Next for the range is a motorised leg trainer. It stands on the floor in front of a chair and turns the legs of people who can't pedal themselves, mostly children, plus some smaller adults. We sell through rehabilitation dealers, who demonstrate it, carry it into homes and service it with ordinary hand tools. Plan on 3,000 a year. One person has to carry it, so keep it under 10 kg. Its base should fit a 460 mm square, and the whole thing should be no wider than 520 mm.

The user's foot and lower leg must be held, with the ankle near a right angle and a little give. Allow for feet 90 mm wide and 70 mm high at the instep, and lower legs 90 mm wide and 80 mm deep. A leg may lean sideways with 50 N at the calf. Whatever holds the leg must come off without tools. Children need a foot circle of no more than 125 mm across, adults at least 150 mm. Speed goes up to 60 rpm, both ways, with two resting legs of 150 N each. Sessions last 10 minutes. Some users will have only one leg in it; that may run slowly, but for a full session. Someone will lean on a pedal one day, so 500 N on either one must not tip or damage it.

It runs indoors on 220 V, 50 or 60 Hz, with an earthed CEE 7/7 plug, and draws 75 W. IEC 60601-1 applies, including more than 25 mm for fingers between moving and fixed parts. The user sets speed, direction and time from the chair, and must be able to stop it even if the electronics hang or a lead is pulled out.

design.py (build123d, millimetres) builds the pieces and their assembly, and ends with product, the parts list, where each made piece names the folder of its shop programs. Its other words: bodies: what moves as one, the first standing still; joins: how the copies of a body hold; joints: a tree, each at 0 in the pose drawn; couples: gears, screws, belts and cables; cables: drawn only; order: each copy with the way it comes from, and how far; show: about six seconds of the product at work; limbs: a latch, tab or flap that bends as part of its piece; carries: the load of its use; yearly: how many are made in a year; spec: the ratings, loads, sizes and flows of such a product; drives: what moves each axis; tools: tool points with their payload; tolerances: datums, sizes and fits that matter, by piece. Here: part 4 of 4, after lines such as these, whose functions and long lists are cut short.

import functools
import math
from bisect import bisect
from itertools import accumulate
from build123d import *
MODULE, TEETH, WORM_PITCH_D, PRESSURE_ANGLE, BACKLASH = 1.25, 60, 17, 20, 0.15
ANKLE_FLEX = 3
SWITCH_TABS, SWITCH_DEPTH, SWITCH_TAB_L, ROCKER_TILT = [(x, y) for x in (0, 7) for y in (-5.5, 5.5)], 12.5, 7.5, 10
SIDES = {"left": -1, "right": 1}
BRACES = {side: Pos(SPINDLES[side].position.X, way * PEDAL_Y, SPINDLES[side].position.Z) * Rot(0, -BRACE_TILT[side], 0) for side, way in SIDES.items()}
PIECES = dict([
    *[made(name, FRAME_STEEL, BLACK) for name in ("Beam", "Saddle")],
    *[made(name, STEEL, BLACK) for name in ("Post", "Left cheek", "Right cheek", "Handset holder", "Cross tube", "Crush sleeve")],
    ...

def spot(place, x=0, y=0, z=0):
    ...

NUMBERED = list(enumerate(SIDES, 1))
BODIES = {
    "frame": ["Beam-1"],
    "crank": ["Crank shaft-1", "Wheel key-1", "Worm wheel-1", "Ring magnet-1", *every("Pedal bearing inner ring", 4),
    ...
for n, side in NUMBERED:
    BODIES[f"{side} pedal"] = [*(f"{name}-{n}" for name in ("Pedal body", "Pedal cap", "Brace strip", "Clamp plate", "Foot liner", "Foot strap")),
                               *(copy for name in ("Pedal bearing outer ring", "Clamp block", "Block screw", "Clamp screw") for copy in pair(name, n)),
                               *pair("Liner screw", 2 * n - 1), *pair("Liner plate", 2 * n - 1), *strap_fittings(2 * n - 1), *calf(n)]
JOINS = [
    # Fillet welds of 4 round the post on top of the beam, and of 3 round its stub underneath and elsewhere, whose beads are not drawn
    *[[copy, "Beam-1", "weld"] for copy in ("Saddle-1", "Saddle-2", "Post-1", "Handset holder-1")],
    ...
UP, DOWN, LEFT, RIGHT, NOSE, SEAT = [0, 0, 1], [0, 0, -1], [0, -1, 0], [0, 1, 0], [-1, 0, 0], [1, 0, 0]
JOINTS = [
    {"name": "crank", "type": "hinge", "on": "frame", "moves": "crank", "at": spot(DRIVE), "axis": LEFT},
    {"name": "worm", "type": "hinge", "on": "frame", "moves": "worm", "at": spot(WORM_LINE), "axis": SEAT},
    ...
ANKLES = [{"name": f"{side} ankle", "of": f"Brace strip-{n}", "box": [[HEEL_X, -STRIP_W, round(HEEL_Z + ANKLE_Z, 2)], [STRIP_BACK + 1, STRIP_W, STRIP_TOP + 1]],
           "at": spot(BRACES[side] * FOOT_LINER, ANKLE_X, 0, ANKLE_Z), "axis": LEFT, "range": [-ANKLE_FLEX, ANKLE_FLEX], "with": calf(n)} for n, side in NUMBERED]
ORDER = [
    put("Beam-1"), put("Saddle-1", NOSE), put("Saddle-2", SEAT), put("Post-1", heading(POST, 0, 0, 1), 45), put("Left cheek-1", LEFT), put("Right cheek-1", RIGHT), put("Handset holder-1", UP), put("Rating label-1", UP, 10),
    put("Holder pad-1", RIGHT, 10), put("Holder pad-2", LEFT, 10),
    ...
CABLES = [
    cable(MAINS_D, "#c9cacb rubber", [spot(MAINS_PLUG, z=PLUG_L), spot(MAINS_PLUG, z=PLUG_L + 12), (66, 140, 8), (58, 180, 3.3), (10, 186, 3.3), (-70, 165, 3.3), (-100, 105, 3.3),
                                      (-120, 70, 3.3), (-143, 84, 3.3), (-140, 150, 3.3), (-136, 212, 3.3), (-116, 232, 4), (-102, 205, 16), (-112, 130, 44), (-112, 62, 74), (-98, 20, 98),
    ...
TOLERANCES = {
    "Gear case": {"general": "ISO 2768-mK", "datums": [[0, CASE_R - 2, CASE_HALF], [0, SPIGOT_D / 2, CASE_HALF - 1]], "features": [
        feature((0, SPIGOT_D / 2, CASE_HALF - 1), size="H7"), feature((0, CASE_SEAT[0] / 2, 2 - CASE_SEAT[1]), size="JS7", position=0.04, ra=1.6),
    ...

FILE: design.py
pedalling = lambda turns: {"crank": 360 * turns, **{f"{side} pedal": -360 * turns for side in SIDES}}
ankles = lambda flex: {f"{side} ankle": way * flex for side, way in SIDES.items()}
LEG_N, PROOF_N = 150, 500

product = {
    "name": "Motorized leg rehabilitation trainer",
    "yearly": 3000,
    "pieces": PIECES,
    "bodies": BODIES,
    "joins": JOINS,
    "joints": JOINTS,
    "limbs": ANKLES,
    "couples": [{"follows": "worm", "drive": "crank", "ratio": -TEETH, "between": ["Worm-1", "Worm wheel-1"]}],
    # The motor gives 0.056 N m an ampere over 0.3 A. Running, the worm passes 55 percent: 4 N m at 2.5 A. From rest it passes 40 percent: 14 N m at 11 A,
    # which lifts one leg of 150 N in the outer hole (12.75 N m), slowly. Two legs balance, and run at any speed.
    # One leg alone runs for a whole session at up to 20 rpm: 150 N in the inner hole, 95 N in the outer; a heavier one runs slower, and with pauses.
    "drives": [{"joint": "crank", "by": ["Motor stator-1", "Motor rotor-1"], "rated": 4, "peak": 14, "speed": 360, "brake": False}],
    "tools": [{"on": f"Pedal body-{n}", "at": spot(BRACES[side]), "payload_kg": LEG_N / 10} for n, side in NUMBERED],
    "carries": [{"on": [f"Pedal body-{n}"], "newtons": LEG_N} for n, _ in NUMBERED],
    "cables": CABLES,
    "tolerances": TOLERANCES,
    "order": ORDER,
    "show": [{"move": {"mains switch": 2 * ROCKER_TILT}, "seconds": 0.3},
             {"move": {**pedalling(1), **ankles(ANKLE_FLEX)}, "seconds": 2, "steady": True},
             {"move": {**pedalling(2), **ankles(-ANKLE_FLEX)}, "seconds": 1.5, "steady": True},
             {"move": {**pedalling(1), **ankles(0)}, "seconds": 2.2}],
    "spec": {"size": [None, 504, None], "grams": 9300, "volts": 220, "watts": 75,
             "loads": [{"on": "Pedal body-1", "newtons": PROOF_N, "way": DOWN, "at": spot(BRACES["left"])}]},
}
